Our server customers back up to LTO-6 tape and want a drive that sits inside the server.
We need a half-height internal LTO-6 tape drive for a standard 5.25-inch bay.

1. **Bay (SFF-8551).** Body 146.05 mm wide and 41.65 mm high, at most 230 mm deep behind the front panel. Front panel 148 x 42 mm, standing at most 10 mm forward when shut. M3 holes 47.7 and 127 mm behind the panel: in both sides, 10 and 21.8 mm above the base, and underneath, 139.5 mm apart. The host's screws enter 3 to 4 mm.
2. **Cartridge.** Standard LTO Ultrium, 105.4 x 102 x 21.5 mm, 220 g. It must go in only the right way round.
3. **Loading.** The drive seats the cartridge itself within 10 s.
4. **Rough hands.** With the power off, a 100 N push on a cartridge in the mouth must break nothing.
5. **Tape.** 846 m, 12.65 mm wide, 6.4 µm thick, all of it usable. The head must reach all four data bands, which takes 8.6 mm of travel.
6. **Connection.** SAS plug with power (SFF-8482). At most 2.3 A from 12 V and 4.1 A from 5 V.
7. **Cooling.** The host draws 1.9 l/s of air at up to 35 °C from front to back. The drive uses 24 W when writing; the air may warm by 15 K at most.
8. **Dead drive.** A technician must get the cartridge out with hand tools, covers on.
9. **Front.** Eject button, five status lights, and a mouth that shuts by itself.
10. **Service.** At most 1.5 kg without cartridge; drawn out forwards after undoing the bay screws.
11. **Volume and cost.** 50,000 a year. A middle-priced product: cost matters, but reliable reading comes first.

The designer's answer:

## What the bay and the cartridge leave over

Two reels cannot lie side by side: a 105.4 mm cartridge and a take-up reel of about 94 mm need 199 mm, and the body is 146 mm wide. They lie in line, cartridge in front, and the body comes to 206 mm long.

The loader drive and the tape path go beside the cartridge. The drive reaches 29.9 mm out from the cartridge's side, so the cartridge sits 13.3 mm left of centre, which leaves 30.3 mm.

The load cases are a 100 N push on a stopped loader, the cartridge's lift off its magnetic chuck, and 24 W of heat.

## Main choices

| Question | Chosen | Alternative, and why it loses |
|---|---|---|
| Cartridge position | 13.3 mm left of centre | Centred: 17 mm remains on each side, and the drive needs 29.9 |
| Joining reel and motor | The cartridge drops onto a fixed motor | A rising motor leaves the cartridge 3.1 mm higher, and the tape with it. The head's top would reach z = 41.7, through the cover at 41.05 |
| Loader gearing | Worm | Spur gears of the same 24:1 ratio: the push returns 100 N x 4.8 mm / 24 = 20 mN m to a motor rated at 15 |
| Threading | A grabber drawn along grooves by a leader | A swinging arm on the same arc: its pivot falls 44.1 mm from the take-up axis, inside the 47 mm flange radius |

## Lowering the cartridge onto its reel motor

The cartridge slides into a sheet-steel shuttle. A key tab is there to pass only its cut corner, two spring noses click into its side notches, and a tab opens its door. Shuttle pins run through L-shaped slots in a fixed frame and slanted slots in a moving conveyor. One 29 mm stroke therefore carries the cartridge 20 mm in and then drops the shuttle 4 mm.

The last 0.9 mm of the drop only frees the shuttle from the cartridge. The other 3.1 mm clears the motor's pilot, which stands 2.7 mm above the landing pads. The cartridge rests on four pads, two of them with coned pins. Two leaf springs press it down with about 10 N: four arms, each deflected 2.0 mm at 1.3 N/mm. The model shows them only as pressed; their free shape must still be drawn.

## Standing up to a hand

The load motor turns a one-start worm with a lead angle of 4.8°, which locks itself. A 24-tooth wheel and a 12-tooth pinion draw the rack. Without losses the rack gets 0.015 N m x 24 / 4.8 mm = 75 N. About a third passes a greased worm, some 25 N before the slides' friction. Lifting the cartridge off its 8 N magnet takes about 11 N x 4/9 = 5 N, also before friction.

A push on the loader drives the worm's nose against its steel bracket, so it spares the motor's gearbox. The plastic gear teeth still carry that push; see the check.

## Threading past a reel that is in the way

A yoke on the rack shuts the grabber's hook on the cartridge's leader pin at the end of the loading stroke. The take-up reel then winds in the leader, and the grabber's three posts follow grooves in the deck and in an upper channel, past four rollers and the head. The grabber ends in a pocket of the hub, where its back completes the 44 mm circle. Threading needs no motor of its own.

The rollers have 12.75 mm between rims for 12.65 mm tape. Each runs on two ball bearings, with a spring that takes out their play.

## Reaching four bands, then following a track

A stepper and a 0.4 mm pitch screw lift the stage by 0.02 mm a step, through 9.3 mm. A voice coil moves the head 0.15 mm either way on two flexures. They need 0.62 N/mm x 0.15 mm = 0.09 N, and have no play.

## Heat and the way out

Air enters by the grille and the flap and leaves by a perforated rear wall. The 6 W controller hangs under the board, against a thermal pad on a pedestal of the deck: 6 W x 2 mm / (3 W/mK x 400 mm²) = 10 K across the pad.

One rear vent hole lies on the worm's axis. A long 3 mm hex driver passes through it to unload a dead drive, once the tape is rewound.

## Pieces, materials and processes

| Pieces | Material | Process, and what it asks |
|---|---|---|
| Deck | Aluminium A380 | Die casting; draft, and stock on the seats, which are milled in one set-up |
| Covers | Zinc-plated DC01, 0.6 mm | Progressive stamping; shallow embosses |
| Frame, conveyor, motor bracket | Galvanised DX51D | Stamping; slots clear of bends |
| Shuttle | Stainless 304 | Stamping; no zinc where springs are welded on |
| Clamp plates of the flexures | Stainless 304 | Stamping |
| Guide, cam, gear and locating pins | Stainless 304 | Cold heading; the last two are ground |
| Leaf and notch springs, flexures | Stainless 301 | Stamping from hard strip; large bend radii |
| Bezel, flap, button; light pipe | PC-ABS V0; clear PC | Moulding; one comb for all five lights |
| Load gear, chuck, grabber | PA6-GF30 | Moulding; the grabber's post holes are reamed |
| Rack | PBT-GF30 | Moulding |
| Worm bearing, threading channel | Acetal | Moulding; sliding faces |
| Coarse stage, head carriage | PPS-GF40 | Moulding, then tapping; the stage's bushing is also reamed |
| Take-up reel | PC | Moulding and welding; the winding face is milled true |
| Worm; rollers | 11SMnPb30; aluminium 6061-T6 | Turning; bore and running face in one chucking |
| Hinge rod; wire springs | Steel C45; stainless 301 and 304 | Cutting; coiling |
| Main and front boards | FR4 | Etching, placing and reflow |

Bought parts are the motors, head, voice coil, magnets, bearings, sensors, memory reader, controller chip, switches, leader tape, thermal pad, SAS plug, straight pins and screws.

## Order of assembly

1. Press the shafts and locating pins into the deck; fit reel motors, stepper, chuck and take-up reel.
2. Fit the head actuator on its spring, then the rollers and the home switch.
3. Build the loader aside and screw it in; add gear, motor with worm, and worm bearing.
4. Fit grabber, leader and upper channel, then the main board.
5. Screw on the bottom cover, then the top cover.
6. Snap on the finished bezel.

## Check against the brief

| Need | Verdict |
|---|---|
| 1 Bay | Met: 146.05 x 41.65 x 206 mm, of 230 allowed in depth; panel 148 x 42 mm; the flap's finger tab stands 7.4 mm forward, of 10. All twelve M3 holes are in place. The upper side threads have only 2.7 mm of wall, so their tightening torque must be tested |
| 2 Cartridge | Missed by 0.1 mm: the throat passes it, 106.4 mm wide and 22.3 mm high under the open flap, but the key tab stands 4.6 mm above the shuttle's floor and the cartridge's cut corner is 4.5 mm high. The tab must be shortened |
| 3 Loading | Met at rated speed: 23.1 turns at 200 rpm = 6.9 s, of 10 |
| 4 100 N push | Missed on paper: about 130 MPa at the pinion's tooth roots and at least 120 at the worm wheel's, against roughly 100 for moist PA6-GF30. The gear's Ø3 pin shank may bend too: (100 x 2 + 80 x 6) N mm / 2.65 mm³ = 257 MPa. The pinion and the worm wheel must be cut singly from hard brass, which yields at about 250 MPa, and then soldered together, as their teeth leave a cutter no room between them. Their pin must be made of hardened steel; all this costs more. To be tested after that, together with the rack's plastic teeth and the worm's self-locking. The model still has the moulded plastic gear on its stainless pin |
| 5 Tape length | No reserve, and missed on paper: over the 0.1 mm leader the wind reaches √(44.2² + 4 x 846,000 x 0.0064/π) = 94.1 mm on 94 mm flanges. They must be widened, and the cable duct, less than 1 mm away, moved to suit. Then to be tested |
| 5 Bands | Met: 9.3 mm of travel for the 8.6 needed |
| 6 Power | Met when writing: the plug is an SFF-8482, and all 24 W come from 12 V, at 2.0 A against 2.3. Peaks to be tested |
| 7 Cooling | Met on average: 24 W / (1.15 kg/m³ x 1,005 J/kgK x 0.0019 m³/s) = 11 K, under the 15 K limit. Even flow to be tested |
| 8 Dead drive | To be tested: rewind with a key through the bottom cover, up to 25 mm / 0.0064 mm = 3,900 turns, then 23 turns at the rear. The drive must leave the bay first, and the reel motor must be ordered with a key socket |
| 9 Front | Met: button, five lights, sprung flap |
| 10 Service | Met: 1.3 kg, below 1.5; comes out forwards |
| 11 Volume and cost | Processes suit 50,000 a year; not costed, which must be done before release |

Two risks to reliable reading stay open. The drive is open to dust, because the cooling air passes through it; the buyer must be asked how clean that air is, and whether a filter is needed. It also has no brush for the head, which relies on cleaning cartridges; a brush must be added.

design.py (build123d, millimetres) builds the pieces and their assembly, and ends with product, the parts list, where each made piece names the folder of its shop programs. Its other words: bodies: what moves as one, the first standing still; joins: how the copies of a body hold; joints: a tree, each at 0 in the pose drawn; stops: copies that meet at the end of a range; couples: gears, screws, belts and cables; followers: pushed along until they touch; springs: their two ends; cables: drawn only; order: each copy with the way it comes from, and how far; show: about six seconds of the product at work; stands: false if it is held, hung or bolted down; mounted: what a wall, door or bench holds; pushed: stays until it is moved on; slings: cloth or cord fast to two bodies; bends: pressed aside as the other moves; part_of: the larger machine; in_place: wound, tied or threaded where it sits; limbs: a latch, tab or flap that bends as part of its piece; yearly: how many are made in a year; spec: the ratings, loads, sizes and flows of such a product; turn: leaves its place by turning; tools: tool points with their payload. Part 1 of 3:

FILE: design.py
"""Half-height internal LTO-6 tape drive, with a cartridge loaded and the grabber parked."""
from math import acos, asin, atan2, cos, degrees, dist, hypot, pi, radians, sin, tan

from build123d import *

WIDTH, HEIGHT, LENGTH = 146.05, 41.65, 206
CUT = Mode.SUBTRACT


def polar(centre, radius, angle):
    return centre[0] + radius * cos(radians(angle)), centre[1] + radius * sin(radians(angle))


def heading(start, end):
    return degrees(atan2(end[1] - start[1], end[0] - start[0]))


def about(middle, size):
    return middle - size / 2, middle + size / 2


# Bay, SFF-8551: M3 holes in the sides and underneath; the bay's screws enter 3 to 4
MOUNT_Y, MOUNT_Z, MOUNT_X = (47.7, 127), (10, 21.8), 69.75
MOUNT_DEPTH = 4.5
# LTO Ultrium cartridge and its half-inch tape
CART_W, CART_L, CART_H, TAPE_W = 105.4, 102, 21.5, 12.65
CART_X, CART_Y, CART_Z = -13.3, 55, 12.2  # under the middle of its reel, when loaded
CART_END, TAPE_Z = CART_Y + CART_L / 2, CART_Z + CART_H / 2
FRONT_PADS = [(CART_X + s * 38, 12) for s in (-1, 1)]
REAR_PADS = [(CART_X + s * 38, 93) for s in (-1, 1)]
LEADER_PIN_L, REEL_PLATE = 17, 1.3  # the reel's steel plate lies this deep in the shell
NOTCH_Y, NOTCH_Z, KEY_X, KEY_Y = 75, 16.2, (-64.2, -60.6), 102.6

# Bezel, flap, lights and button
BEZEL_W, BEZEL_H, BEZEL_D, WALL = 148, 42, 5, 1.8
FACE, BACK, COLLAR = -BEZEL_D, WALL - BEZEL_D, -2  # y of the face, of the wall's back and of the collars' back
MOUTH_W, MOUTH_Z, THROAT_W, SILL = 109.4, (14.5, 41), 106.4, 15.5
FLAP_W, FLAP_T, FLAP_Z, EAR_W = 106, 1.6, (14.9, 38.6), 7
HINGE_Y, HINGE_Z, ROD_D, ROD_SEAT, ROD_X = -3.5, 39.3, 1, 1.3, (-73.5, 45.5)
SLOT_H, SLOT_PITCH, SLOT_RISE = 4.1, 5.1, 1.8
GRILLE_X, GRILLE_Z = (44.6, 71.6), [9.4 + k * SLOT_PITCH for k in range(5)]
VENT_X, VENT_Z, VENT_RIBS = about(CART_X, 96.6), [24.8 + k * SLOT_PITCH for k in range(2)], about(CART_X, 42.8)
RIB_X, RIB_W, RIB_FOOT = about(CART_X, 86), 1.5, 6.6
LIGHT_X, LIGHT_Z, LENS_D = [-35.4 + k * 10 for k in range(5)], 10.1, 3
BUTTON_X, BUTTON_W, BUTTON_H = 19.3, 15, 4.5
BUTTON_PLAY, CLICK = 0.15, 0.25  # before it meets the switch, and on to the click
TABS, TAB_T, BARB, BARB_Y = [(69.7, (1.7, 4.8)), (70.3, (36.6, 39.4))], 1.2, 0.7, 7  # outer x and height of the snap tabs
PANEL_Y, PANEL_T, PANEL_X, PANEL_Z = 2.3, 1.2, (-48, 44), (2, 14.6)  # front board
PANEL_SCREWS = [(x, 5.6) for x in (-43.5, 7.6, 31)]
WIRE, COIL_X, COIL_R, COIL_PITCH, COIL_TURNS = 0.2, 40.1, 1.1, 0.21, 8  # flap spring
SPRING_ROOM, SPRING_ARM, SPRING_TOE, SPRING_LEG, TOE_R = 42.2, 3.5, 2, 2.4, 0.4
SPRING_LEAN = degrees(asin(COIL_R / SPRING_ARM))
COIL_WRAP = 360 * COIL_TURNS + 270 + SPRING_LEAN
COIL_END = COIL_X + COIL_PITCH * COIL_WRAP / 360

# Covers
SKIN, SKIN_R, WELL_H = 0.6, 0.4, 1.6
SKIRT_Z, WELL_X = 27, 67.2
WELLS = [(-WELL_X, 113), (-WELL_X, 177), (WELL_X, 75)]
WELL_L, WELL_W, WELL_R, WELL_HOLE = 8.4, 4.4, 2, 2.4
CORNER, CORNER_SCREW = (63, 188.5), (67.6, 197)
BEAD, BEAD_L, BEAD_W, BEAD_R, BEAD_H = (CART_X, 11.5), 100, 3, 0.6, 0.8
SQUARES, ROUND_HOLE, SLITS = [(48.7, 31.5), (68.6, 31.5)], (52.2, 160), (16, 94)
BOTTOM_SCREWS = [(x, y) for x in (-64, 64) for y in (22, 187)]
REAR_Y = LENGTH - SKIN

# Deck
FLOOR, FLOOR_T, RIB_Z, SEAT, INSIDE = 8, 2, 3, 8.5, 69.7
DECK_L, DECK_TOP, DRAFT = REAR_Y - 0.3, HEIGHT - SKIN - WELL_H, 1.5
PIN_D, PIN_HOLE, THREAD_DEPTH = 3, 2.98, 5.5
LOCATOR_L, LOCATOR_TIP, LOCATOR_TOP = 10, (1.6, 1.1), CART_Z + 1.9
DUCT, DUCT_D, DUCT_Z, LEAD_HOLE = (-48.5, 112.8), (8.2, 11.6), 29, (-28, 93)  # the cables rise past the take-up reel in a cast duct

# Loader; its slots and teeth are greased
SHEET, GAP, COLLAR_H, SINK = 0.8, 0.3, 0.6, 0.9  # the shuttle sinks on by SINK once the cartridge has landed
SHUTTLE_X = CART_W / 2 + GAP + SHEET / 2  # from the cartridge's middle to the middle of each wall
FRAME_X = SHUTTLE_X + SHEET + 0.5
CONVEYOR_X = FRAME_X + SHEET + 0.2
DRAW, DROP, RAMP = 20, 4, 9  # the shuttle goes in, then down while the conveyor goes on by RAMP
STROKE = DRAW + RAMP
CAM_PINS, CAM_Z, SLOT_W = [(-1, 35), (-1, 83), (1, 35), (1, 67)], 22, 3.2  # side and y
GUIDE_PINS, GUIDE_Z = [(-1, 39), (-1, 100), (1, 39), (1, 75)], 31.2
LEAF_T, LEAF_W, LEAF_X = 0.3, 6, 48.5
LATCH_L, LATCH_W, LATCH_DEPTH = 19, 4, 2.8
SHUTTLE_Z, LIP_Z, LIP_Y = CART_Z - SINK - SHEET, CART_Z + CART_H + GAP + LEAF_T, 57
WALL_END, LEFT_END, WALL_TOP, BRIDGE_Z = 80, 104, 34.8, 39.7  # the long left walls keep the rack from cocking the conveyor
FRAME_SCREWS = [(CART_X + s * 36, y) for s in (-1, 1) for y in (22, 77)]
TAIL_D, TAIL_HEAD = 2, 2.8
CAM_PIN_L, GUIDE_PIN_L = 2.5, 1.1
# Loader drive: worm, worm wheel with pinion, and rack
WORM_M, WHEEL_TEETH, WORM_D, WORM_L, WORM_BORE = 0.5, 24, 6, 11.5, 3.02
WORM_MESH, WORM_NECK, GRUB_Z = 7.5, (3.4, 5.4), 1.7  # along the worm
THRUST_D, THRUST_L, JOURNAL_D, JOURNAL_L = 5.4, 1.55, 4.65, 3
SOCKET_AF, SOCKET_L = 3.05, 5  # a 3 mm hex driver, through the rear wall, unloads a dead drive in 23 turns
RACK_M, PINION_TEETH, PINION_SHIFT = 0.8, 12, 0.3
PINION_R, WORM_LEAD = RACK_M * PINION_TEETH / 2, pi * WORM_M
WORM_TIP, WORM_ROOT, WORM_FLOOR = WORM_D / 2 + WORM_M, WORM_D / 2 - 1.25 * WORM_M, 0.42
WORM_START = WORM_MESH - 2.5 * WORM_LEAD
RACK_X, RACK_Y, RACK_Z, RACK_T, RACK_FACE, YOKE_Y = 49.8, 43.5, 11.8, 2, 3.2, 88
GEAR, GEAR_Z, GEAR_FACE = (RACK_X + PINION_R + PINION_SHIFT * RACK_M, 48.5), 11.4, 4
GEAR_PIN_L, GEAR_PIN_HEAD, AXLE_D, AXLE_L = 15, (6, 1.2), 4, 2 * GEAR_FACE + 0.2
WORM_X, WORM_Y, WORM_Z = GEAR[0] + (WORM_M * WHEEL_TEETH + WORM_D) / 2, GEAR[1] - WORM_MESH, GEAR_Z + 1.5 * GEAR_FACE
MOTOR_Y, BRACKET_T, MOTOR_HOLES, MOTOR_HOLE_D = 37.9, 1.5, 9, 1.8
FOOT_Z, FOOT_T = FLOOR + BRACKET_T, 2.5  # of the worm's bearing
RACK_SCREWS, BRACKET_SCREWS = [(46, 50), (46, 72)], [(WORM_X, 58.5), (WORM_X, 63.5)]
SWITCH, SWITCH_Z, PLUNGER = (49.6, RACK_Y - STROKE - 5.2), 9.9, (-1.4, 7.2, 2.9)  # at home the rack presses the plunger in by 2
SWITCH_SCREWS = [(x, SWITCH[1]) for x in about(SWITCH[0], 6.5)]
READER, SENSORS = (-34, 11.5), [(-28, CART_END - DRAW - 0.3), (12, 10)]  # the sensors see that a cartridge has clicked home, and its write-protect slide

# Reels
SUPPLY, TAKE_UP = (CART_X, CART_Y), (-17, 156)
STATOR_D, EAR_R, EAR_ANGLES, EAR_T, ROTOR_Z = 42, 25, (90, 210, 330), 0.8, 11.6
ROTOR_SCREWS, PLATE_T, PILOT_D = [polar((0, 0), 6.2, a) for a in EAR_ANGLES], 1.4, 6
CHUCK_D, CHUCK_T, TOOTH_H, CHUCK_MAGNET = 40, CART_Z + REEL_PLATE - 0.1 - ROTOR_Z, 1, (30, 18, 1)
REEL_D, HUB_D, FLANGE_T, REEL_GAP = 94, 44, 1.2, 13.3
POCKET, POCKET_R, POCKET_CORNERS = (44, 129), 16.6, (2.6, 2)  # the hub's pocket for the grabber: its angles, its floor, and its inner and outer corners
GATE = [(HUB_D / 2, 0, 0), (35, 18, 24), (48, 46, 56)]  # the grabber's way through the flanges: radius, and how far each edge has wound on there
WINDOWS, WINDOW_D = [polar((0, 0), 34.5, a) for a in (276, 314, 352)], 19  # they balance the gate
# Tape path and threading grooves, which are greased
PATH, PATH_R, PARK = (20, 132), 44.5, -50
BEND_AT, BEND_R, FUNNEL, FUNNEL_L = 35, 35, (99, 85), 39  # the grooves bend onto the tape's line to the hub; their inner and outer walls end as a funnel
BEND = polar(PATH, PATH_R - BEND_R, BEND_AT)
ROLLERS = [polar(PATH, 33, a) for a in (-43, -20, 20, 43)]
ROLLER_D, RIM_D, RIM_T, RIM_LEAD = 11, 12.4, 0.9, 0.45
ROLLER_L = TAPE_W + 0.1 + 2 * RIM_T
ROLLER_Z, GROOVES, GROOVE_PITCH, GROOVE_W, GROOVE_H = TAPE_Z - ROLLER_L / 2, 10, 1.2, 0.5, 0.2
BEARING_D, BEARING_W, RING_D, ROLLER_BORE, LIP_D, LIP_T = 7, 3, 4.3, 7.02, 5.6, 0.6
BEARING_Z = ROLLER_Z + LIP_T, ROLLER_Z + ROLLER_L - BEARING_W
PRELOAD_D, PRELOAD_WIRE, PRELOAD_L = 6.6, 0.5, BEARING_Z[1] - BEARING_Z[0] - BEARING_W
POST_D, POST_L, POST_HOLE, POST_PITCH = 2, 22, 1.98, 10  # the grabber's three posts stand 10 degrees apart
TRACK_W, TRACK_Z, RAIL_Z, CHANNEL_T, ROOF_T = 2.4, 11.7, 13.6, 1.3, 0.85
LEAD_IN, LEAD_IN_AT = 30, PARK - 0.5  # the slope of the ramp at the lower groove's mouth, and where it meets the floor
CHANNEL_Z, ROOF_Z = TAPE_Z + LEADER_PIN_L / 2 + 0.3, TRACK_Z + POST_L + 0.2
HEEL, PIVOT, NOSE = (polar(PATH, PATH_R, PARK + k * POST_PITCH) for k in (-1, 0, 1))
POST_SPAN, CHANNEL_SCREWS = dist(PIVOT, NOSE), [(58.5, 93), (58.5, 169), (31, 181.5)]  # the last post stands clear of the tape's line to a full reel
HOOK_L, HOOK_ANGLE, HOOK_OPEN, FINGER_W, FINGER_T, FINGER_GAP = 14, 207, 42, 4.8, 0.9, 12.9
BLOCK_H, BLOCK_ARC, TAIL_L, WEB_Y = 12.5, (106, 129), 5.3, 1.1
SEATED = (5.2, -18)  # the reel's axis, along and across the hook, when the grabber lies in the pocket and its back completes the hub
NOSE_HOLE, HEEL_HOLE = (polar((0, 0), POST_SPAN, heading(PIVOT, post) - HOOK_ANGLE) for post in (NOSE, HEEL))
DETENT, DETENT_Y, DETENT_ROOT = polar(PIVOT, POST_SPAN + 1.1, heading(PIVOT, HEEL) + HOOK_OPEN - 10), 88.4, 53
LEADER_T, LEADER_W, PARK_HOLE, PARK_DEPTH = 0.1, 12.4, 2.05, 3
# Head actuator; the brush that cleans the head is left out
HEAD_X, HEAD_R, HEAD_L, HEAD_TRAVEL = 57, 5, 22, 4.65  # the head spans the tape at both ends of its travel
HEAD_HOLE, HEAD_HOLE_D = (HEAD_X - 2, PATH[1]), 10  # in deck and main board
HEAD_SLOT_L = 23  # in the board it is a slot, which passes the 20.5 wide end of the head's 40-way flex cable
FLEX_X, FLEX_T, FLEX_W, FLEX_HOLE, FLEX_GAP = (32.25, 50.75), 0.08, 7, 2.3, 9
CLAMP_L, CLAMP_T, FENCE = 5.5, 0.5, 0.9
MAGNET_X = FLEX_X[0] + CLAMP_L / 2
COIL_FACE = MAGNET_X + 5
GUIDE, STAY, STEPPER, STEPPER_D, STEPPER_EARS = (32.5, 121), (35.5, 144), (20, 120), 15, 21
BUSH_Z, BUSH_D, NUT_H, SCREW_PITCH, STAGE_T = (-8, CHANNEL_Z - TAPE_Z - HEAD_TRAVEL), 3.03, 4, 0.4, 2  # bushing and nut are greased
STEPPER_SCREWS = [(STEPPER[0], y) for y in about(STEPPER[1], STEPPER_EARS)]
STAGE_SPRING_D, STAGE_SPRING_WIRE, STAGE_SPRING_Z = 8.2, 0.5, (FLOOR, TAPE_Z - STAGE_T)  # beside the nut, so that it tips the bushing onto its shaft
FORK_MAGNET_X = STAY[0] + PIN_D / 2 + 0.15  # it draws the fork onto its shaft
# Main board
BOARD_Z, BOARD_T = 35, 1.6
BOARD_OUTLINE = [(-63, 112), (45, 112), (45, 72), (63, 72), (63, 112), (69, 112), (69, 190), (62, 190), (62, 204.3), (-63, 204.3)]
BOARD_SCREWS = [(-59, 126), (-57, 198), (31, 190), (58, 85)]
CHIP, CHIP_W, CHIP_H, PAD_T = (47, 187), 23, 2.45, 2  # under the board, away from the tape; the pad is squeezed by a fifth onto the deck's pedestal
PEDESTAL_W, PEDESTAL_Z = 22, BOARD_Z - CHIP_H - PAD_T
SOCKETS = {"panel": (-55.5, 112), "reader": (-44.5, 112), "supply": (-31.5, 112), "take-up": (-15.5, 112), "stepper": (-3.5, 112), "coil": (8, 112),
           "write": (26, 112), "read": (47.5, 133.5), "loader": (53, 72)}
SAS, SAS_W, SAS_H, SAS_SINK, HEADERS_X = (-26, 201.3), 42.7, 4.3, 2.4, (8, 46)  # the plug is sunk in a notch, which leaves its mate room under the cover
# The deck's holes, and its milled seats (places, diameter at the floor, height)
MOTOR_SCREWS = [polar(c, EAR_R, a) for c in (SUPPLY, TAKE_UP) for a in EAR_ANGLES]
COVER_SCREWS = WELLS + [CORNER_SCREW]
SHAFT_Z = TAPE_Z + BUSH_Z[0] - HEAD_TRAVEL
SEATS = [(MOTOR_SCREWS + STEPPER_SCREWS, 5.4, SEAT), (SWITCH_SCREWS, 4.8, SWITCH_Z), ([GUIDE, STAY], 6.6, SHAFT_Z), ([GEAR], 6.6, GEAR_Z),
         (FRONT_PADS + REAR_PADS, 6.6, CART_Z), (ROLLERS, 6.8, BEARING_Z[0]), (CHANNEL_SCREWS, 6.2, CHANNEL_Z)]
THROUGH_SCREWS = MOTOR_SCREWS + STEPPER_SCREWS + BRACKET_SCREWS + SWITCH_SCREWS
BLIND_SCREWS = [(CHANNEL_SCREWS, CHANNEL_Z), (BOARD_SCREWS, BOARD_Z), (COVER_SCREWS, DECK_TOP)]
PINS = ROLLERS + REAR_PADS + [GUIDE, STAY, GEAR]


def block(x, y, z, mode=Mode.ADD):
    """A box between two values on each axis."""
    with Locations(tuple(sum(span) / 2 for span in (x, y, z))):
        Box(*(abs(b - a) for a, b in (x, y, z)), mode=mode)


def posts(places, d, start, end, draft=0, mode=Mode.ADD, plane=Plane.XY):
    """Round posts or holes, d across at start, that narrow by the draft toward end."""
    high = abs(end - start)
    with Locations(*[plane.location * Pos(*p, (start + end) / 2) * Rot(X=180 * (end < start)) for p in places]):
        if draft:
            Cone(d / 2, d / 2 - high * tan(radians(draft)), high, mode=mode)
        else:
            Cylinder(d / 2, high, mode=mode)


def prism(plane, points, span, mode=Mode.ADD):
    """A polygon on a plane, drawn out between two offsets."""
    with BuildSketch(plane.offset(span[0])) as section:
        Polygon(*points, align=None)
    extrude(section.sketch, span[1] - span[0], dir=plane.z_dir, mode=mode)


def bent(plane, points, t, r, span):
    """Sheet t thick along a middle line, with bends of inside radius r, drawn out between two offsets."""
    with BuildSketch(plane.offset(span[0])) as section:
        with BuildLine():
            FilletPolyline(*points, radius=r + t / 2)
        trace(line_width=t)
    extrude(section.sketch, span[1] - span[0], dir=plane.z_dir)


def emboss(places, x, y, r, deep):
    """Hollows in the top cover: a floor of x by y, with walls at 45 degrees."""
    for level, mode in ((HEIGHT - SKIN, Mode.ADD), (HEIGHT, CUT)):
        with BuildSketch(Plane.XY.offset(level)) as rim:
            with Locations(*places):
                RectangleRounded(x + 2 * deep, y + 2 * deep, r + deep)
        extrude(rim.sketch, -deep, taper=45, mode=mode)


def louvres(x, levels):
    for z in levels:
        prism(Plane.YZ, [(FACE, z), (COLLAR, z + SLOT_RISE), (COLLAR, z + SLOT_RISE + SLOT_H), (FACE, z + SLOT_H)], x, CUT)


def front(y):
    """An upright plane at y, on which sketches are drawn in x and z."""
    return Plane.XZ.offset(-y)

def make_bezel():
    left, right = about(CART_X, MOUTH_W)
    with BuildPart() as bezel:
        with BuildSketch(front(0)):
            with Locations((0, BEZEL_H / 2)):
                RectangleRounded(BEZEL_W, BEZEL_H, 0.8)
        extrude(amount=BEZEL_D, taper=1)
        fillet(bezel.edges().group_by(Axis.Y)[0], 0.4)
        with BuildSketch(Plane.YZ):  # hinge band
            with BuildLine():
                band = ThreePointArc((FACE, HINGE_Z - 1.6), (FACE - 0.5, HINGE_Z), (FACE, HINGE_Z + 1.6))
                Line(band @ 0, band @ 1)
            make_face()
        extrude(amount=BEZEL_W / 2 - 0.6, both=True)
        with BuildSketch(front(0)):
            with Locations((0, BEZEL_H / 2)):
                RectangleRounded(BEZEL_W - 2 * WALL, BEZEL_H - 2 * WALL, 0.5)
        extrude(amount=-BACK, taper=1, mode=CUT)
        block((left - 1.2, GRILLE_X[0]), (BACK, COLLAR), (MOUTH_Z[0] - 1.2, MOUTH_Z[1]))  # collars of mouth and grille
        block((GRILLE_X[0] - 1.2, 73), (BACK, COLLAR), (GRILLE_Z[0], MOUTH_Z[1]))
        block((-73, left), (BACK, COLLAR), (HINGE_Z - 1.8, MOUTH_Z[1]))
        ledge = FACE + FLAP_T
        prism(Plane.XY, [(left - 0.3, FACE - 1), (right + 0.3, FACE - 1), (right - 0.5, ledge), (left + 0.5, ledge)], MOUTH_Z, CUT)
        prism(Plane.YZ, [(ledge, SILL), (COLLAR - 0.6, SILL), (COLLAR, SILL - 0.5), (0, SILL - 0.5), (0, MOUTH_Z[1]), (ledge, MOUTH_Z[1])], about(CART_X, THROAT_W), CUT)
        block((CART_X, SPRING_ROOM), (FACE - 1, 0), (HINGE_Z - COIL_R - WIRE / 2, MOUTH_Z[1]), CUT)  # room for the spring, whose leg lies on this step
        block((CART_X, right), (FACE - 1, 0), (HINGE_Z - 4.5, HINGE_Z), CUT)
        louvres(GRILLE_X, GRILLE_Z)
        block((GRILLE_X[1] - 1.4, GRILLE_X[1]), (FACE, COLLAR), (GRILLE_Z[1] + SLOT_RISE, GRILLE_Z[2]))
        prism(Plane.YZ, [(ledge - SILL + MOUTH_Z[0], MOUTH_Z[0]), (ledge, MOUTH_Z[0]), (ledge, SILL)], about(CART_X, MOUTH_W))  # lead-in to the sill
        with BuildPart():  # two ribs, whose sloping tops lead the cartridge up to the mouth
            with BuildSketch(front(FACE)):
                with Locations(*[(x, MOUTH_Z[0]) for x in RIB_X]):
                    RectangleRounded(RIB_W, 2 * (MOUTH_Z[0] - RIB_FOOT), 0.5)
            extrude(amount=1)
            prism(Plane.YZ, [(FACE, 0), (FACE, MOUTH_Z[0]), (FACE - 1, MOUTH_Z[0] - 2), (FACE - 1, 0)], (left, right), Mode.INTERSECT)
        with Locations(*[front(FACE) * Pos(x, LIGHT_Z) for x in LIGHT_X]):
            CounterSinkHole(LENS_D / 2 + 0.1, 2.2, WALL, 90)
        with BuildSketch(front(FACE)):
            with Locations((BUTTON_X, LIGHT_Z)):
                RectangleRounded(BUTTON_W + 2, BUTTON_H + 2, 1.3)
        extrude(amount=-0.8, taper=45, mode=CUT)
        with BuildSketch(front(FACE)):
            with Locations((BUTTON_X, LIGHT_Z)):
                RectangleRounded(BUTTON_W + 0.4, BUTTON_H + 0.4, 0.5)
        extrude(amount=-WALL, mode=CUT)
        # Screw bosses, snap tabs and the hinge rod's seats
        posts(PANEL_SCREWS, 4.6, -BACK, -PANEL_Y, 1, plane=Plane.XZ)
        posts(PANEL_SCREWS, 1.8, -PANEL_Y, -ledge, mode=CUT, plane=Plane.XZ)
        for s in (-1, 1):
            for x, (low, high) in TABS:
                tip = BARB_Y + 2.5
                tab = [(x - TAB_T - 0.2, BACK), (x + BARB + 0.1, BACK), (x + BARB, 0), (x, 0), (x, BARB_Y), (x + BARB, BARB_Y), (x + BARB, BARB_Y + 0.5),
                       (x - 0.3, tip), (x - TAB_T, tip)]
                with BuildPart():
                    prism(Plane.XY, [(s * u, v) for u, v in tab], (low, high))
                    prism(Plane.YZ, [(BACK, low), (tip, low + 0.15), (tip, high - 0.15), (BACK, high)], about(0, BEZEL_W), Mode.INTERSECT)
        posts([(HINGE_Y, HINGE_Z)], ROD_D + 0.05, -BEZEL_W / 2, CART_X, mode=CUT, plane=Plane.YZ)
        block((SPRING_ROOM, SPRING_ROOM + 1.3), (FACE - 1, HINGE_Y + ROD_SEAT / 2), about(HINGE_Z, ROD_SEAT), CUT)
        block((SPRING_ROOM + 1.3, ROD_X[1] + 0.5), (HINGE_Y - ROD_SEAT / 2, COLLAR), about(HINGE_Z, ROD_SEAT), CUT)
    return bezel.part


def make_flap():
    left, right = about(CART_X, FLAP_W)
    low, back, knuckle = FLAP_Z[0], FACE + FLAP_T, HINGE_Y - FACE
    with BuildPart() as flap:
        with BuildSketch(Plane.YZ.offset(left)):  # the lower edge curls outward
            with BuildLine():
                curl = TangentArc((FACE, low + 3), (FACE - 0.9, low + 0.6), tangent=(0, -1))
                Polyline(curl @ 1, (FACE - 0.9, low), (back, low), (back, FLAP_Z[1]), (FACE, FLAP_Z[1]), curl @ 0)
            make_face()
        extrude(amount=FLAP_W)
        with BuildSketch(Plane.XY.offset(low + 0.6)):  # finger tab
            Polygon((left, back), (left, FACE - 2.4), (left + 21.5, FACE - 2.4), (left + 25.5, FACE - 0.5), (left + 25.5, back), align=None)
        tab = extrude(amount=-0.6, mode=Mode.PRIVATE)
        add(tab)
        with BuildSketch(Plane.XY.offset(low + 7), mode=Mode.PRIVATE) as top:
            Polygon((left, back), (left, FACE), (left + 20, FACE), (left + 21.5, FACE + 0.2), (left + 21.5, back), align=None)
        loft([tab.faces().sort_by(Axis.Z)[-1], top.sketch.face()], ruled=True)
        with BuildSketch(front(0)):
            with Locations((CART_X, low + 20)):
                RectangleRounded(FLAP_W, 40, 1.5)
        extrude(amount=10, mode=Mode.INTERSECT)
        prism(Plane.YZ, [(back - SILL + low, low), (back, low), (back, SILL)], (left, right), CUT)  # shuts on the sill's lead-in
        block((VENT_X[0] - 1.2, VENT_X[1] + 1.2), (back, COLLAR), (VENT_Z[0], VENT_Z[1] + SLOT_H + SLOT_RISE + 1))
        louvres(VENT_X, VENT_Z)
        for x in VENT_RIBS:
            for z in VENT_Z:
                block(about(x, 1), (FACE, COLLAR), (z + SLOT_RISE, z + SLOT_RISE + SLOT_H))
        block((10.3, 34.3), (FACE, FACE + 0.25), (18.4, VENT_Z[0] + 0.5), CUT)  # recess for the format mark
        for x in (left, right - EAR_W):
            posts([(HINGE_Y, HINGE_Z)], 2 * knuckle, x, x + EAR_W, plane=Plane.YZ)
            block((x, x + EAR_W), (FACE, HINGE_Y + knuckle), (HINGE_Z - 5, HINGE_Z))
        posts([(HINGE_Y, HINGE_Z)], ROD_D + 0.15, left, right, mode=CUT, plane=Plane.YZ)
        posts([(HINGE_Y - WIRE, HINGE_Z - SPRING_ARM)], 3 * WIRE, right - SPRING_TOE, right, mode=CUT, plane=Plane.YZ)  # the spring's toe bears on its rear wall
    return flap.part


def make_hinge_rod():
    with BuildPart() as rod:
        posts([(0, 0)], ROD_D, *ROD_X, plane=Plane.YZ)
    return rod.part


def make_flap_spring():
    with BuildPart() as spring:
        with BuildLine() as arm:
            FilletPolyline((COIL_X - SPRING_TOE, 0, -SPRING_ARM), (COIL_X, 0, -SPRING_ARM), (COIL_X, *polar((0, 0), COIL_R, -SPRING_LEAN)), radius=TOE_R)
        with BuildSketch(Plane(arm.line @ 0, z_dir=arm.line % 0)):
            Circle(WIRE / 2)
        sweep()
        posts([(COIL_END, -COIL_R)], WIRE, 0, -SPRING_LEG, plane=Plane.XZ)
        posts([(0, 0)], 2 * COIL_R + 1.2 * WIRE, COIL_X - 0.6 * WIRE, COIL_END + 0.6 * WIRE, plane=Plane.YZ)
        posts([(0, 0)], 2 * COIL_R - 1.2 * WIRE, COIL_X - WIRE, COIL_END + WIRE, mode=CUT, plane=Plane.YZ)
    return spring.part


def make_eject_button():
    with BuildPart() as button:
        with BuildSketch(front(BACK)):
            RectangleRounded(BUTTON_W, BUTTON_H, 0.4)
        extrude(amount=WALL + 0.5)
        chamfer(button.edges().group_by(Axis.Y)[0], 0.2)
        back = COLLAR - BUTTON_PLAY  # flange, pockets, and legs that land on the board after the click
        block(about(0, BUTTON_W + 2.4), (BACK, back), about(0, BUTTON_H + 1.4))
        posts([(x, 0) for x in about(0, BUTTON_W)], 2, -back, 2 * BUTTON_PLAY + CLICK - PANEL_Y, 2, plane=Plane.XZ)
        for s in (-1, 1):
            block((s * 0.8, s * (BUTTON_W / 2 - 1.2)), (FACE + 0.8, COLLAR), about(0, BUTTON_H - 2.4), CUT)
    return button.part


def make_light_pipe():
    lights = [(x, 0) for x in LIGHT_X]
    with BuildPart() as pipe:
        posts(lights, LENS_D, -BACK, BEZEL_D, plane=Plane.XZ)
        fillet(pipe.edges().group_by(Axis.Y)[0], 0.8)
        block((LIGHT_X[0] - 2.5, LIGHT_X[-1] + 2.5), (BACK, COLLAR), about(0, 4))  # bar, stems and legs
        posts(lights, 2.4, -COLLAR, 1.4 - PANEL_Y, plane=Plane.XZ)
        posts([(LIGHT_X[0] + 5, 0), (LIGHT_X[-1] - 5, 0)], 2, -COLLAR, -PANEL_Y, 2, plane=Plane.XZ)
    return pipe.part


def make_top_cover():
    x, z = (WIDTH - SKIN) / 2, HEIGHT - SKIN / 2
    edge, low = WIDTH / 2 - 1.5, HEIGHT - 1.8
    with BuildPart() as cover:
        bent(Plane.XZ, [(-x, SKIRT_Z + 0.3), (-x, z), (x, z), (x, SKIRT_Z + 0.3)], SKIN, SKIN_R, (-LENGTH, 0))
        block((CORNER[0] - 1, WIDTH), (CORNER[1], LENGTH), (0, HEIGHT), CUT)
        bent(Plane.XZ, [(CORNER[0] - 2, z), (CORNER[0], z), (CORNER[0] + WELL_H, z - WELL_H), (edge, z - WELL_H)], SKIN, SKIN_R, about(-CORNER_SCREW[1], 9))
        emboss([BEAD], BEAD_L, BEAD_W, BEAD_R, BEAD_H)
        emboss(WELLS, WELL_W, WELL_L, WELL_R, WELL_H)  # closed on the side of the edge
        for u, v in WELLS + [(-WELL_X, y) for y in SLITS]:
            block((edge * u / WELL_X, WIDTH * u / WELL_X), about(v, 12), (low, HEIGHT), CUT)
        with BuildSketch(Plane.XY.offset(HEIGHT)):
            with Locations(*SQUARES):
                RectangleRounded(4.5, 5, 0.4)
            with Locations(ROUND_HOLE):
                Circle(2.5)
            with Locations(*WELLS, CORNER_SCREW):
                Circle(WELL_HOLE / 2)
        extrude(amount=-3, mode=CUT)
    return cover.part


def make_bottom_cover():
    with BuildPart() as cover:
        bent(Plane.YZ, [(0, SKIN / 2), (LENGTH - SKIN / 2, SKIN / 2), (LENGTH - SKIN / 2, HEIGHT - SKIN)], SKIN, SKIN_R, about(0, WIDTH - 2 * SKIN - 0.2))
        for z, mode in ((SKIN, Mode.ADD), (0, CUT)):  # wells for the screws
            posts(BOTTOM_SCREWS, WELL_W + 2 * WELL_H, z, z + WELL_H, 45, mode)
        posts(BOTTOM_SCREWS, WELL_HOLE, 0, 3, mode=CUT)
        posts([(s * MOUNT_X, y) for s in (-1, 1) for y in MOUNT_Y], 3.4, 0, SKIN, mode=CUT)
        posts([SUPPLY], 5, 0, SKIN, mode=CUT)  # for a hex key that rewinds the tape; its socket in the motor's shaft is left undrawn
        for x, z in ((about(SAS[0], SAS_W + 3), BOARD_Z - 2), (HEADERS_X, BOARD_Z + 1), ((CORNER[0] - 1, WIDTH), BOARD_Z + 1)):
            block(x, (REAR_Y, LENGTH), (z, HEIGHT), CUT)
        with BuildSketch(front(REAR_Y)):  # air outlet; the middle hole of its right column lies on the worm's axis
            with Locations((0, WORM_Z)):
                with GridLocations(5.8, 5.8, 23, 5):
                    RectangleRounded(4.6, 4.6, 0.8)
        extrude(amount=-SKIN, mode=CUT)
    return cover.part


def track(start, width):
    """The threading grooves in plan, from an angle on."""
    with BuildSketch() as plan:
        SlotArc(Edge.make_circle(PATH_R, Plane(PATH), start, BEND_AT), width)
        SlotArc(Edge.make_circle(BEND_R, Plane(BEND), BEND_AT, FUNNEL[0]), width)
    return plan.sketch


def funnel(width):
    """The grooves' mouth in plan, which takes the posts as they come off the hub."""
    inner, outer = (polar(BEND, BEND_R + s * width / 2, a) for s, a in zip((-1, 1), FUNNEL))
    with BuildSketch() as plan:
        Polygon(inner, outer, polar(outer, FUNNEL_L - width, FUNNEL[1] + 90), polar(inner, FUNNEL_L - width, FUNNEL[0] + 90), align=None)
    return plan.sketch


def driver_windows():
    """The die cores the right pilasters from below, where the hex driver passes on its way to the worm."""
    with BuildPart() as windows:
        with BuildSketch():
            with Locations(*[(WORM_X, y) for x, y in COVER_SCREWS if x > 0]):
                RectangleRounded(5.2, 7.4, 0.8)
        extrude(amount=WORM_Z + 2.4, taper=DRAFT)
    return windows.part


def make_casting(stock):  # the deck as it leaves the die, with stock on its seats
    under = FLOOR - FLOOR_T
    lean = tan(radians(DRAFT))
    with BuildPart() as deck:
        for z, width, length, rise in ((FLOOR, WIDTH, DECK_L, SKIRT_Z - FLOOR), (FLOOR, WIDTH, DECK_L, SKIN - FLOOR),
                                       (SKIRT_Z, WIDTH - 2 * SKIN - 0.1, DECK_L - 2, DECK_TOP - SKIRT_Z)):
            with BuildSketch(Plane.XY.offset(z)):
                with Locations((0, DECK_L / 2)):
                    Rectangle(width, length)
            extrude(amount=rise, taper=1)
        for z, rise in ((FLOOR, 32), (under, -under)):
            wide = INSIDE + lean * abs(rise)
            prism(Plane.XZ, [(-INSIDE, z), (INSIDE, z), (wide, z + rise), (-wide, z + rise)], (-LENGTH, 0), CUT)
        prism(Plane.YZ, [(0, FLOOR), (6, FLOOR), (6.2, under), (0, under)], (-INSIDE, INSIDE), CUT)  # room for the front board
        for (_, z), end in zip(TABS, (0, HEIGHT)):  # notches for the bezel's barbs
            root = z[0] if end else z[1]
            for s in (-1, 1):
                prism(Plane.YZ, [(BARB_Y - 0.2, root), (BARB_Y + 3, root), (BARB_Y + 3.2, end), (BARB_Y - 0.3, end)], sorted((s * INSIDE, s * WIDTH)), CUT)
        with BuildSketch(Plane.XY.offset(under)):  # ribs, and bosses under the screws and pins
            with Locations((0, 16), (0, 100), (0, 199)):
                Rectangle(2 * INSIDE + 2, 2)
            with Locations((-54, 107.5), (46, 107.5)):
                Rectangle(2, 183)
        extrude(amount=RIB_Z - under, taper=3)
        posts([SUPPLY, TAKE_UP], STATOR_D + 5, under, RIB_Z, 3)
        roots = deck.edges().filter_by(Plane.XY).filter_by_position(Axis.Z, *about(under, 0.1)).filter_by_position(Axis.Y, 16, DECK_L)
        fillet(roots.filter_by(lambda edge: edge.is_interior), 0.6)
        posts(THROUGH_SCREWS + PINS, 6, under, RIB_Z, 3)
        posts(BOTTOM_SCREWS, 5.4, under, SKIN + WELL_H, 3)
        for s in (-1, 1):
            with BuildSketch(Plane.XY.offset(under)):
                with Locations(*[(s * (MOUNT_X - 0.5), y) for y in MOUNT_Y]):
                    RectangleRounded(6, 6.4, 2)
            extrude(amount=SKIN - under, taper=3)
        for places, d, z in SEATS:
            posts(places, d, FLOOR, z + stock, 2)
        posts(BOARD_SCREWS, 6, FLOOR, BOARD_Z, DRAFT)
        with BuildSketch(Plane.XY.offset(FLOOR)):  # pilasters for the top cover
            with Locations(*[(x * 1.01, y) for x, y in COVER_SCREWS]):
                RectangleRounded(7.8, 5.6, 2)
        extrude(amount=DECK_TOP - FLOOR, taper=1)
        add(driver_windows(), mode=CUT)
        for z, top, width, mode in ((FLOOR, PEDESTAL_Z, PEDESTAL_W, Mode.ADD), (RIB_Z, PEDESTAL_Z - FLOOR_T, PEDESTAL_W - 2 * FLOOR_T, CUT)):
            with BuildSketch(Plane.XY.offset(z)):
                with Locations(CHIP):
                    RectangleRounded(width, width, 2)
            extrude(amount=top - z, taper=DRAFT, mode=mode)
        with BuildPart():  # rail of the lower threading groove; its funnel begins with a ramp
            with BuildSketch(Plane.XY.offset(FLOOR)):
                add([track(PARK + 1.5, TRACK_W + 2.7), funnel(TRACK_W + 2.7)])
            extrude(amount=RAIL_Z - FLOOR, taper=DRAFT)
            extrude(Pos(Z=TRACK_Z) * funnel(TRACK_W), RAIL_Z - TRACK_Z, mode=CUT)
            posts([TAKE_UP], HUB_D + 0.4, TRACK_Z - 0.8, FLOOR, DRAFT, CUT)
            posts([TAKE_UP], HUB_D + 8.4, TRACK_Z + 3.2, TRACK_Z - 0.8, 45, CUT)
            # At the groove's mouth a ramp lifts the heel post, which hangs low by the hook's play
            ramp = Plane(Pos(*PATH, TRACK_Z) * Rot(Z=LEAD_IN_AT) * Pos(X=PATH_R) * Rot(X=90 + LEAD_IN))
            half, high = TRACK_W / 2 - 0.1, 3
            prism(ramp, [(-half, 0), (half, 0), (half + lean * high, high), (-half - lean * high, high)], (-4, 2), CUT)
        posts([SUPPLY, TAKE_UP], STATOR_D + 0.1 - 2 * stock, 0, SEAT + 1, 2 * bool(stock), CUT)
        posts([STEPPER], STEPPER_D + 1, 0, SEAT + 1, 2, CUT)
        posts([HEAD_HOLE], HEAD_HOLE_D, under, FLOOR, 3, CUT)
        posts([LEAD_HOLE], 5, under, FLOOR, 3, CUT)
        posts([DUCT], DUCT_D[1], FLOOR, DUCT_Z, DRAFT)
        posts([DUCT], DUCT_D[0], under, DUCT_Z, DRAFT, CUT)
    return deck.part


def tapped(places, d, start, end, plane=Plane.XY):
    """Blind threads from start to end, each with the run-out of its drill."""
    posts(places, d, start, end, mode=CUT, plane=plane)
    posts(places, d * 0.8, end, end + (1 if end > start else -1), mode=CUT, plane=plane)


def make_deck():
    with BuildPart() as deck:
        add(make_casting(0))
        extrude(Pos(Z=TRACK_Z) * track(PARK - 3, TRACK_W), RAIL_Z - TRACK_Z, mode=CUT)
        with BuildSketch(Plane.XY.offset(BEARING_Z[0])):  # only the bearings' inner rings bear on the bosses
            with Locations(*ROLLERS):
                Circle(4)
                Circle(RING_D / 2, mode=CUT)
        extrude(amount=-LIP_T - 0.5, mode=CUT)
        posts(PINS, PIN_HOLE, 0, BEARING_Z[0], mode=CUT)
        posts([NOSE], PARK_HOLE, TRACK_Z, TRACK_Z - PARK_DEPTH, mode=CUT)  # for the magnet that holds the parked grabber by its post
        posts(THROUGH_SCREWS + BOTTOM_SCREWS, 2, 0, SWITCH_Z, mode=CUT)
        posts(FRAME_SCREWS, 2.4, 0, FLOOR, mode=CUT)
        for places, z in BLIND_SCREWS:
            tapped(places, 2, z, z - THREAD_DEPTH)
        tapped([(s * MOUNT_X, y) for s in (-1, 1) for y in MOUNT_Y], 3, SKIN, SKIN + MOUNT_DEPTH)
        for s in (-1, 1):
            posts([(y, z) for y in MOUNT_Y for z in MOUNT_Z], 3, s * WIDTH / 2, s * (INSIDE - 0.1), mode=CUT, plane=Plane.YZ)
    return deck.part


def pin_holes(pins, x, z, inward):
    """Countersunk holes in the walls of a loader piece, x from its middle, for the tails of staked pins."""
    for s, y in pins:
        way = -s if inward else s
        with Locations(Plane((CART_X + s * x + way * SHEET / 2, y, z), z_dir=(way, 0, 0))):
            CounterSinkHole(TAIL_D / 2, TAIL_HEAD / 2, SHEET, 90)


def wall_slot(side, start, end, width=SLOT_W):
    """A slot through one wall of a loader piece, between two places in y and z."""
    with BuildSketch(Plane.YZ.offset(CART_X)) as slot:
        with Locations(polar(start, dist(start, end) / 2, heading(start, end))):
            SlotCenterToCenter(dist(start, end), width, rotation=heading(start, end))
    extrude(slot.sketch, WIDTH / 2, dir=(side, 0, 0), mode=CUT)

def make_loader_frame():
    left, right = about(CART_X, 2 * FRAME_X)
    z = FLOOR + SHEET / 2
    with BuildPart() as frame:
        bent(Plane.XZ, [(left, WALL_TOP), (left, z), (right, z), (right, WALL_TOP)], SHEET, SHEET, (-LEFT_END, -6.5))
        block((left + 9, right + 1), (WALL_END, LEFT_END), (0, HEIGHT), CUT)
        block((left - 1, right + 1), (0, 18), (0, FLOOR + 3), CUT)
        with BuildSketch(Plane.XY.offset(FLOOR)):
            with Locations((CART_X, CART_Y + 10)):
                RectangleRounded(58, 78, 5)  # clears the reel motor
        extrude(amount=SHEET, mode=CUT)
        posts(FRAME_SCREWS, 2 + SHEET, FLOOR, FLOOR + SHEET + COLLAR_H)  # tapped collars
        posts(FRAME_SCREWS, 2, FLOOR, CART_Z, mode=CUT)
        for s, y in CAM_PINS:  # L-slots: in, then down
            wall_slot(s, (y - DRAW - 0.2, CAM_Z + DROP), (y + 0.2, CAM_Z + DROP))
            wall_slot(s, (y, CAM_Z + DROP), (y, CAM_Z))
        for s, y in GUIDE_PINS:
            wall_slot(s, *[(v, GUIDE_Z) for v in about(y - STROKE / 2, STROKE + PIN_D - SLOT_W)])
        for s in (-1, 1):  # the notch springs give way only here; once the shuttle moves, the walls lock them in the cartridge
            wall_slot(s, (NOTCH_Y - DRAW - 10, NOTCH_Z + DROP), (NOTCH_Y - DRAW + 3, NOTCH_Z + DROP), LATCH_W + 0.6)
    return frame.part


def make_conveyor():
    left, right = about(CART_X, 2 * CONVEYOR_X)
    top, shelf, start = BRIDGE_Z + SHEET / 2, RACK_Z - SHEET / 2, CAM_PINS[0][1] - 4
    with BuildPart() as conveyor:
        bent(Plane.XZ, [(left, RACK_Z + 2), (left, top), (right, top), (right, shelf), (RACK_X - 1.2, shelf)], SHEET, SHEET, (-LEFT_END, -start))
        block((left - 1, right + 1), (start, 48), (WALL_TOP, HEIGHT), CUT)
        prism(Plane.XY, [(CART_X, 72), (RACK_X, 72), (RACK_X, LEFT_END), (left + 8, LEFT_END)], (WALL_TOP, HEIGHT), CUT)
        block((CART_X, RACK_X), (WALL_END, LEFT_END), (0, WALL_TOP), CUT)
        block((right - 1, RACK_X), (start, RACK_Y + 1), (0, RACK_Z + 4), CUT)
        for s, y in CAM_PINS:
            wall_slot(s, (y, CAM_Z), (y + RAMP, CAM_Z + DROP))
        wall_slot(-1, (MOUNT_Y[0], MOUNT_Z[1]), (MOUNT_Y[0] + STROKE, MOUNT_Z[1]), 4)  # passes the bay's screw
        pin_holes(GUIDE_PINS, CONVEYOR_X, GUIDE_Z, False)
        posts(RACK_SCREWS, 2 + SHEET, RACK_Z, RACK_Z - SHEET - COLLAR_H)  # tapped collars
        posts(RACK_SCREWS, 2, 0, RACK_Z, mode=CUT)
    return conveyor.part


def make_shuttle():
    left, right = about(CART_X, 2 * SHUTTLE_X)
    low, top, lip, start, end = SHUTTLE_Z + SHEET / 2, LIP_Z + SHEET / 2, 8.5, 28, CAM_PINS[1][1] + 5
    with BuildPart() as shuttle:
        bent(Plane.XZ, [(left + lip, top), (left, top), (left, low), (right, low), (right, top), (right - lip, top)], SHEET, SHEET, (-end, -start))
        block((CART_X, right + 1), (WALL_END - 2, end), (0, HEIGHT), CUT)
        for y in ((start, LIP_Y - 8), (LIP_Y + 8, end)):
            block((left - 1, right + 1), y, (LIP_Z - 2.5, HEIGHT), CUT)
        block((left - 1, right + 1), about(NOTCH_Y, 7), about(NOTCH_Z, LATCH_W + 0.6), CUT)
        block((left + 2.5, right - 2.5), (WALL_END - 2, KEY_Y - 2), about(low, SHEET))
        for x, y in ((KEY_X, KEY_Y), ((KEY_X[1] + 1.6, left + 16), CART_END), ((right - 13, right - 2.5), CART_END)):  # key, and stops for the cartridge
            bent(Plane.YZ, [(KEY_Y - 3, low), (y + SHEET / 2, low), (y + SHEET / 2, low + 5)], SHEET, SHEET, x)
        bent(Plane.XY, [(right, WALL_END - 3), (right, WALL_END + 0.6), (right - 2.6, WALL_END + 0.6)], SHEET, SHEET, about(TAPE_Z, 7))  # opens the door
        with BuildSketch(Plane.XY.offset(SHUTTLE_Z)):
            with Locations((CART_X, 65.5)):
                RectangleRounded(86, 63, 3)
        extrude(amount=SHEET, mode=CUT)
        pin_holes(CAM_PINS, SHUTTLE_X, CAM_Z, True)
    return shuttle.part


def make_staked_pin(length):  # its tail is staked flush into the sheet's countersink
    sink = (TAIL_HEAD - TAIL_D) / 2
    with BuildPart() as pin:
        with BuildSketch(Plane.XZ):
            Polygon((0, -SHEET), (TAIL_HEAD / 2, -SHEET), (TAIL_D / 2, sink - SHEET), (TAIL_D / 2, 0), (PIN_D / 2, 0), (PIN_D / 2, length - 0.2),
                    (PIN_D / 2 - 0.2, length), (0, length), align=None)
        revolve(axis=Axis.Z)
    return pin.part


def make_locating_pin():  # its cone finds the cartridge's hole
    tip, cone = LOCATOR_TIP
    with BuildPart() as pin:
        with BuildSketch(Plane.XZ):
            Polygon((0, 0), (PIN_D / 2 - 0.3, 0), (PIN_D / 2, 0.3), (PIN_D / 2, LOCATOR_L - cone), (tip / 2, LOCATOR_L), (0, LOCATOR_L), align=None)
        revolve(axis=Axis.Z)
    return pin.part


def make_leaf_spring():  # under the shuttle's lip, which takes its push
    z, tip = -LEAF_T / 2, -LEAF_T / 2 - GAP - 0.04
    with BuildPart() as leaf:
        bent(Plane.YZ, [(-30, tip + 2), (-26, tip), (-10, z), (10, z), (26, tip), (29, tip + 1.2)], LEAF_T, 4 * LEAF_T, about(0, LEAF_W))
    return leaf.part


def make_notch_spring():  # its nose clicks into the cartridge's side notch and draws it onto the stops
    x = LEAF_T / 2
    with BuildPart() as spring:
        bent(Plane.XY, [(x, -LATCH_L), (x, -LATCH_DEPTH), (x - LATCH_DEPTH, 0), (x - 0.3, LATCH_DEPTH - 0.3)], LEAF_T, 6 * LEAF_T, about(0, LATCH_W))
    return spring.part


def gear_outline(module, teeth, shift, backlash):
    """Involute teeth of 20 degrees, the first on +x."""
    pitch = module * teeth / 2
    base, tip, root = pitch * cos(radians(20)), pitch + module * (1 + shift), pitch - module * (1.25 - shift)
    involute = lambda r: tan(acos(base / r)) - acos(base / r)
    half = lambda r: degrees((module * (pi / 2 + 2 * shift * tan(radians(20))) - backlash) / 2 / pitch + involute(pitch) - involute(max(r, base)))
    with BuildSketch() as gear:
        with BuildLine():
            for k in range(teeth):
                at = lambda r, side, step=0: polar((0, 0), r, (k + step) * 360 / teeth + side * half(r))
                Line(at(root, -1), at(base, -1))
                ThreePointArc(at(base, -1), at(pitch, -1), at(tip, -1))
                Line(at(tip, -1), at(tip, 1))
                ThreePointArc(at(tip, 1), at(pitch, 1), at(base, 1))
                Polyline(at(base, 1), at(root, 1), at(root, -1, 1))
        make_face()
    return gear.sketch


def make_load_gear():  # pinion below, worm wheel above
    with BuildPart() as gear:
        extrude(gear_outline(RACK_M, PINION_TEETH, PINION_SHIFT, 0.12), GEAR_FACE)
        extrude(Pos(Z=GEAR_FACE) * gear_outline(WORM_M, WHEEL_TEETH, 0, 0.08), GEAR_FACE)
        posts([(0, 0)], AXLE_D + 0.15, 0, 2 * GEAR_FACE, mode=CUT)
    return gear.part


def make_gear_pin():  # pressed home on its shoulder
    with BuildPart() as pin:
        posts([(0, 0)], PIN_D, 0, -GEAR_PIN_L)
        posts([(0, 0)], AXLE_D, 0, -AXLE_L)
        posts([(0, 0)], GEAR_PIN_HEAD[0], 0, GEAR_PIN_HEAD[1])
        chamfer(pin.edges().group_by(Axis.Z)[0] + pin.edges().group_by(Axis.Z)[-1], 0.3)
    return pin.part


def make_worm():  # one start, right-handed, lead angle 4.8 degrees: it locks itself
    mouth = WORM_FLOOR / 2 + (WORM_TIP + 0.1 - WORM_ROOT) * tan(radians(20))
    with BuildSketch(Plane.XZ) as gap:
        Polygon((WORM_ROOT, -WORM_FLOOR / 2), (WORM_TIP + 0.1, -mouth), (WORM_TIP + 0.1, mouth), (WORM_ROOT, WORM_FLOOR / 2), align=None)
    turn = sweep(gap.sketch, Helix(WORM_LEAD, WORM_LEAD, WORM_D / 2), is_frenet=True)
    with BuildPart() as worm:
        posts([(0, 0)], 2 * WORM_TIP, WORM_NECK[1], WORM_L)
        for k in range(6):
            add(Pos(Z=WORM_START + k * WORM_LEAD) * turn, mode=CUT)
        posts([(0, 0)], JOURNAL_D, WORM_NECK[0], WORM_L + JOURNAL_L)
        posts([(0, 0)], 2 * WORM_TIP, 0, WORM_NECK[0])
        posts([(0, 0)], THRUST_D, -THRUST_L, 0)  # bears on the bracket, so that a push on the loader spares the gearbox
        posts([(0, 0)], WORM_BORE, -THRUST_L, WORM_L + JOURNAL_L, mode=CUT)
        with BuildSketch(Plane.XY.offset(WORM_L + JOURNAL_L)):
            RegularPolygon(SOCKET_AF / 2, 6, major_radius=False)
        extrude(amount=-SOCKET_L, mode=CUT)
        posts([(0, GRUB_Z)], 2, 0, WORM_D, mode=CUT, plane=Plane.XZ)  # set screw on the shaft's flat
    return worm.part


def make_worm_bearing():  # takes the worm's side load, and its thrust while loading
    x, y = (WORM_X - 3.6, WORM_X + 5), WORM_Y + WORM_L + 0.05
    with BuildPart() as bearing:
        block(x, (y, BRACKET_SCREWS[1][1] + 2.5), (FOOT_Z, FOOT_Z + FOOT_T))
        with BuildSketch(Plane.XY.offset(FOOT_Z + FOOT_T)):
            with Locations((x[0], y)):
                Rectangle(x[1] - x[0], JOURNAL_L, align=Align.MIN)
        extrude(amount=WORM_Z + 4.5 - FOOT_Z - FOOT_T, taper=0.5)
        posts([(WORM_X, WORM_Z)], JOURNAL_D + 0.15, 0, -JOURNAL_L, mode=CUT, plane=front(y))
        posts(BRACKET_SCREWS, 2.4, FOOT_Z, FOOT_Z + FOOT_T, mode=CUT)
    return bearing.part


def make_rack():  # set in its slots so that the stroke ends as the hook shuts, then secured with adhesive
    pitch, root, tip, flank = pi * RACK_M, RACK_X - 1.25 * RACK_M, RACK_X + RACK_M, tan(radians(20))
    wall, floor = CART_X + CONVEYOR_X - SHEET / 2, TRACK_Z - 0.3
    tooth = polar(PIVOT, POST_SPAN, heading(PIVOT, HEEL) + HOOK_OPEN)[0] - POST_D / 2 - 0.25
    with BuildPart() as rack:
        block((wall + 1.7, root), (RACK_Y, YOKE_Y), (RACK_Z, RACK_Z + RACK_T))
        with BuildSketch(Plane.XY.offset(RACK_Z)):
            with Locations(*RACK_SCREWS):
                SlotCenterToCenter(1, 2.2, rotation=90)
        extrude(amount=RACK_T, mode=CUT)
        block((root - 0.7, root), (RACK_Y, 83), (RACK_Z, RACK_Z + RACK_FACE))
        with BuildSketch(Plane.XY.offset(RACK_Z)):
            with Locations(*[(0, GEAR[1] + (k - 1.5) * pitch) for k in range(15)]):
                Polygon(*[(x, s * (pitch / 4 + (RACK_X - x) * flank)) for x, s in ((root, -1), (tip, -1), (tip, 1), (root, 1))], align=None)
        extrude(amount=RACK_FACE)
        # Its end carries the last of the lower groove, whose front wall swings the hook shut by its heel post, and whose short rear wall swings it open
        yoke = [(wall, YOKE_Y), (root, YOKE_Y), (root, 95), polar(PATH, PATH_R + 1, PARK - 2), (tooth, 97), (tooth, 98), (tooth - 0.8, 101), (wall, 101)]
        prism(Plane.XY, yoke, (floor - 1.2, RACK_Z + RACK_T))
        with BuildSketch(Plane.XY.offset(floor)):
            SlotArc(Edge.make_circle(PATH_R - 0.1, Plane(PATH), PARK - 2 * POST_PITCH, PARK), TRACK_W)
        extrude(amount=RACK_FACE, mode=CUT)
    return rack.part


def make_motor_bracket(drilled=True):
    y, z = MOTOR_Y + BRACKET_T / 2, FLOOR + BRACKET_T / 2
    with BuildPart() as bracket:
        bent(Plane.YZ, [(BRACKET_SCREWS[1][1] + 3.5, z), (y, z), (y, WORM_Z + 7.5)], BRACKET_T, 1.2, about(WORM_X, 11))
        posts(BRACKET_SCREWS, 2.4, FLOOR, FLOOR + BRACKET_T, mode=CUT)
        posts([GEAR], 13.4, FLOOR, FLOOR + BRACKET_T, mode=CUT)  # passes the worm wheel on its way in
        posts([(WIDTH / 2, MOUNT_Y[0])], 2 * MOUNT_DEPTH, FLOOR, FLOOR + BRACKET_T, mode=CUT)  # passes the bay's screw
        posts([(WORM_X, WORM_Z)], 4.2, 0, -BRACKET_T, mode=CUT, plane=front(MOTOR_Y))
        if drilled:
            posts([(WORM_X, z) for z in about(WORM_Z, MOTOR_HOLES)], MOTOR_HOLE_D, 0, -BRACKET_T, mode=CUT, plane=front(MOTOR_Y))
    return bracket.part


def make_chuck():  # 60 face teeth that mesh with the cartridge's reel; magnet and screws lie below them
    outer, inner, thick = CHUCK_MAGNET
    with BuildPart() as chuck:
        posts([(0, 0)], CHUCK_D, 0, CHUCK_T)
        with BuildSketch(Plane.YZ.offset(16)):
            Polygon((-0.75, CHUCK_T), (0.75, CHUCK_T), (0.2, CHUCK_T + TOOTH_H), (-0.2, CHUCK_T + TOOTH_H), align=None)
        tooth = extrude(amount=3.6, mode=Mode.PRIVATE)
        with PolarLocations(0, 60):
            add(tooth)
        with BuildSketch(Plane.XY.offset(CHUCK_T)):
            Circle(outer / 2 + 0.1)
            Circle(inner / 2 - 0.05, mode=CUT)
        extrude(amount=-thick, mode=CUT)
        posts([(0, 0)], PILOT_D + 0.05, 0, CHUCK_T, mode=CUT)
        with Locations(*[(*p, CHUCK_T) for p in ROTOR_SCREWS]):
            CounterSinkHole(1.1, 2.35, CHUCK_T, 90)
    return chuck.part


def hub_outline(z, inset):
    """The take-up hub, with the pocket that the grabber fills once the leader is wound in."""
    with BuildSketch(Plane.XY.offset(z)) as hub:
        Circle(HUB_D / 2)
        Polygon((0, 0), *[polar((0, 0), HUB_D, a) for a in POCKET], align=None, mode=CUT)
        Circle(POCKET_R)
        for ends, r in zip((slice(0, 2), slice(2, 4)), POCKET_CORNERS):
            fillet(hub.edges().filter_by(GeomType.LINE).vertices().sort_by_distance((0, 0))[ends], r)
        offset(amount=-inset)
    return hub.sketch
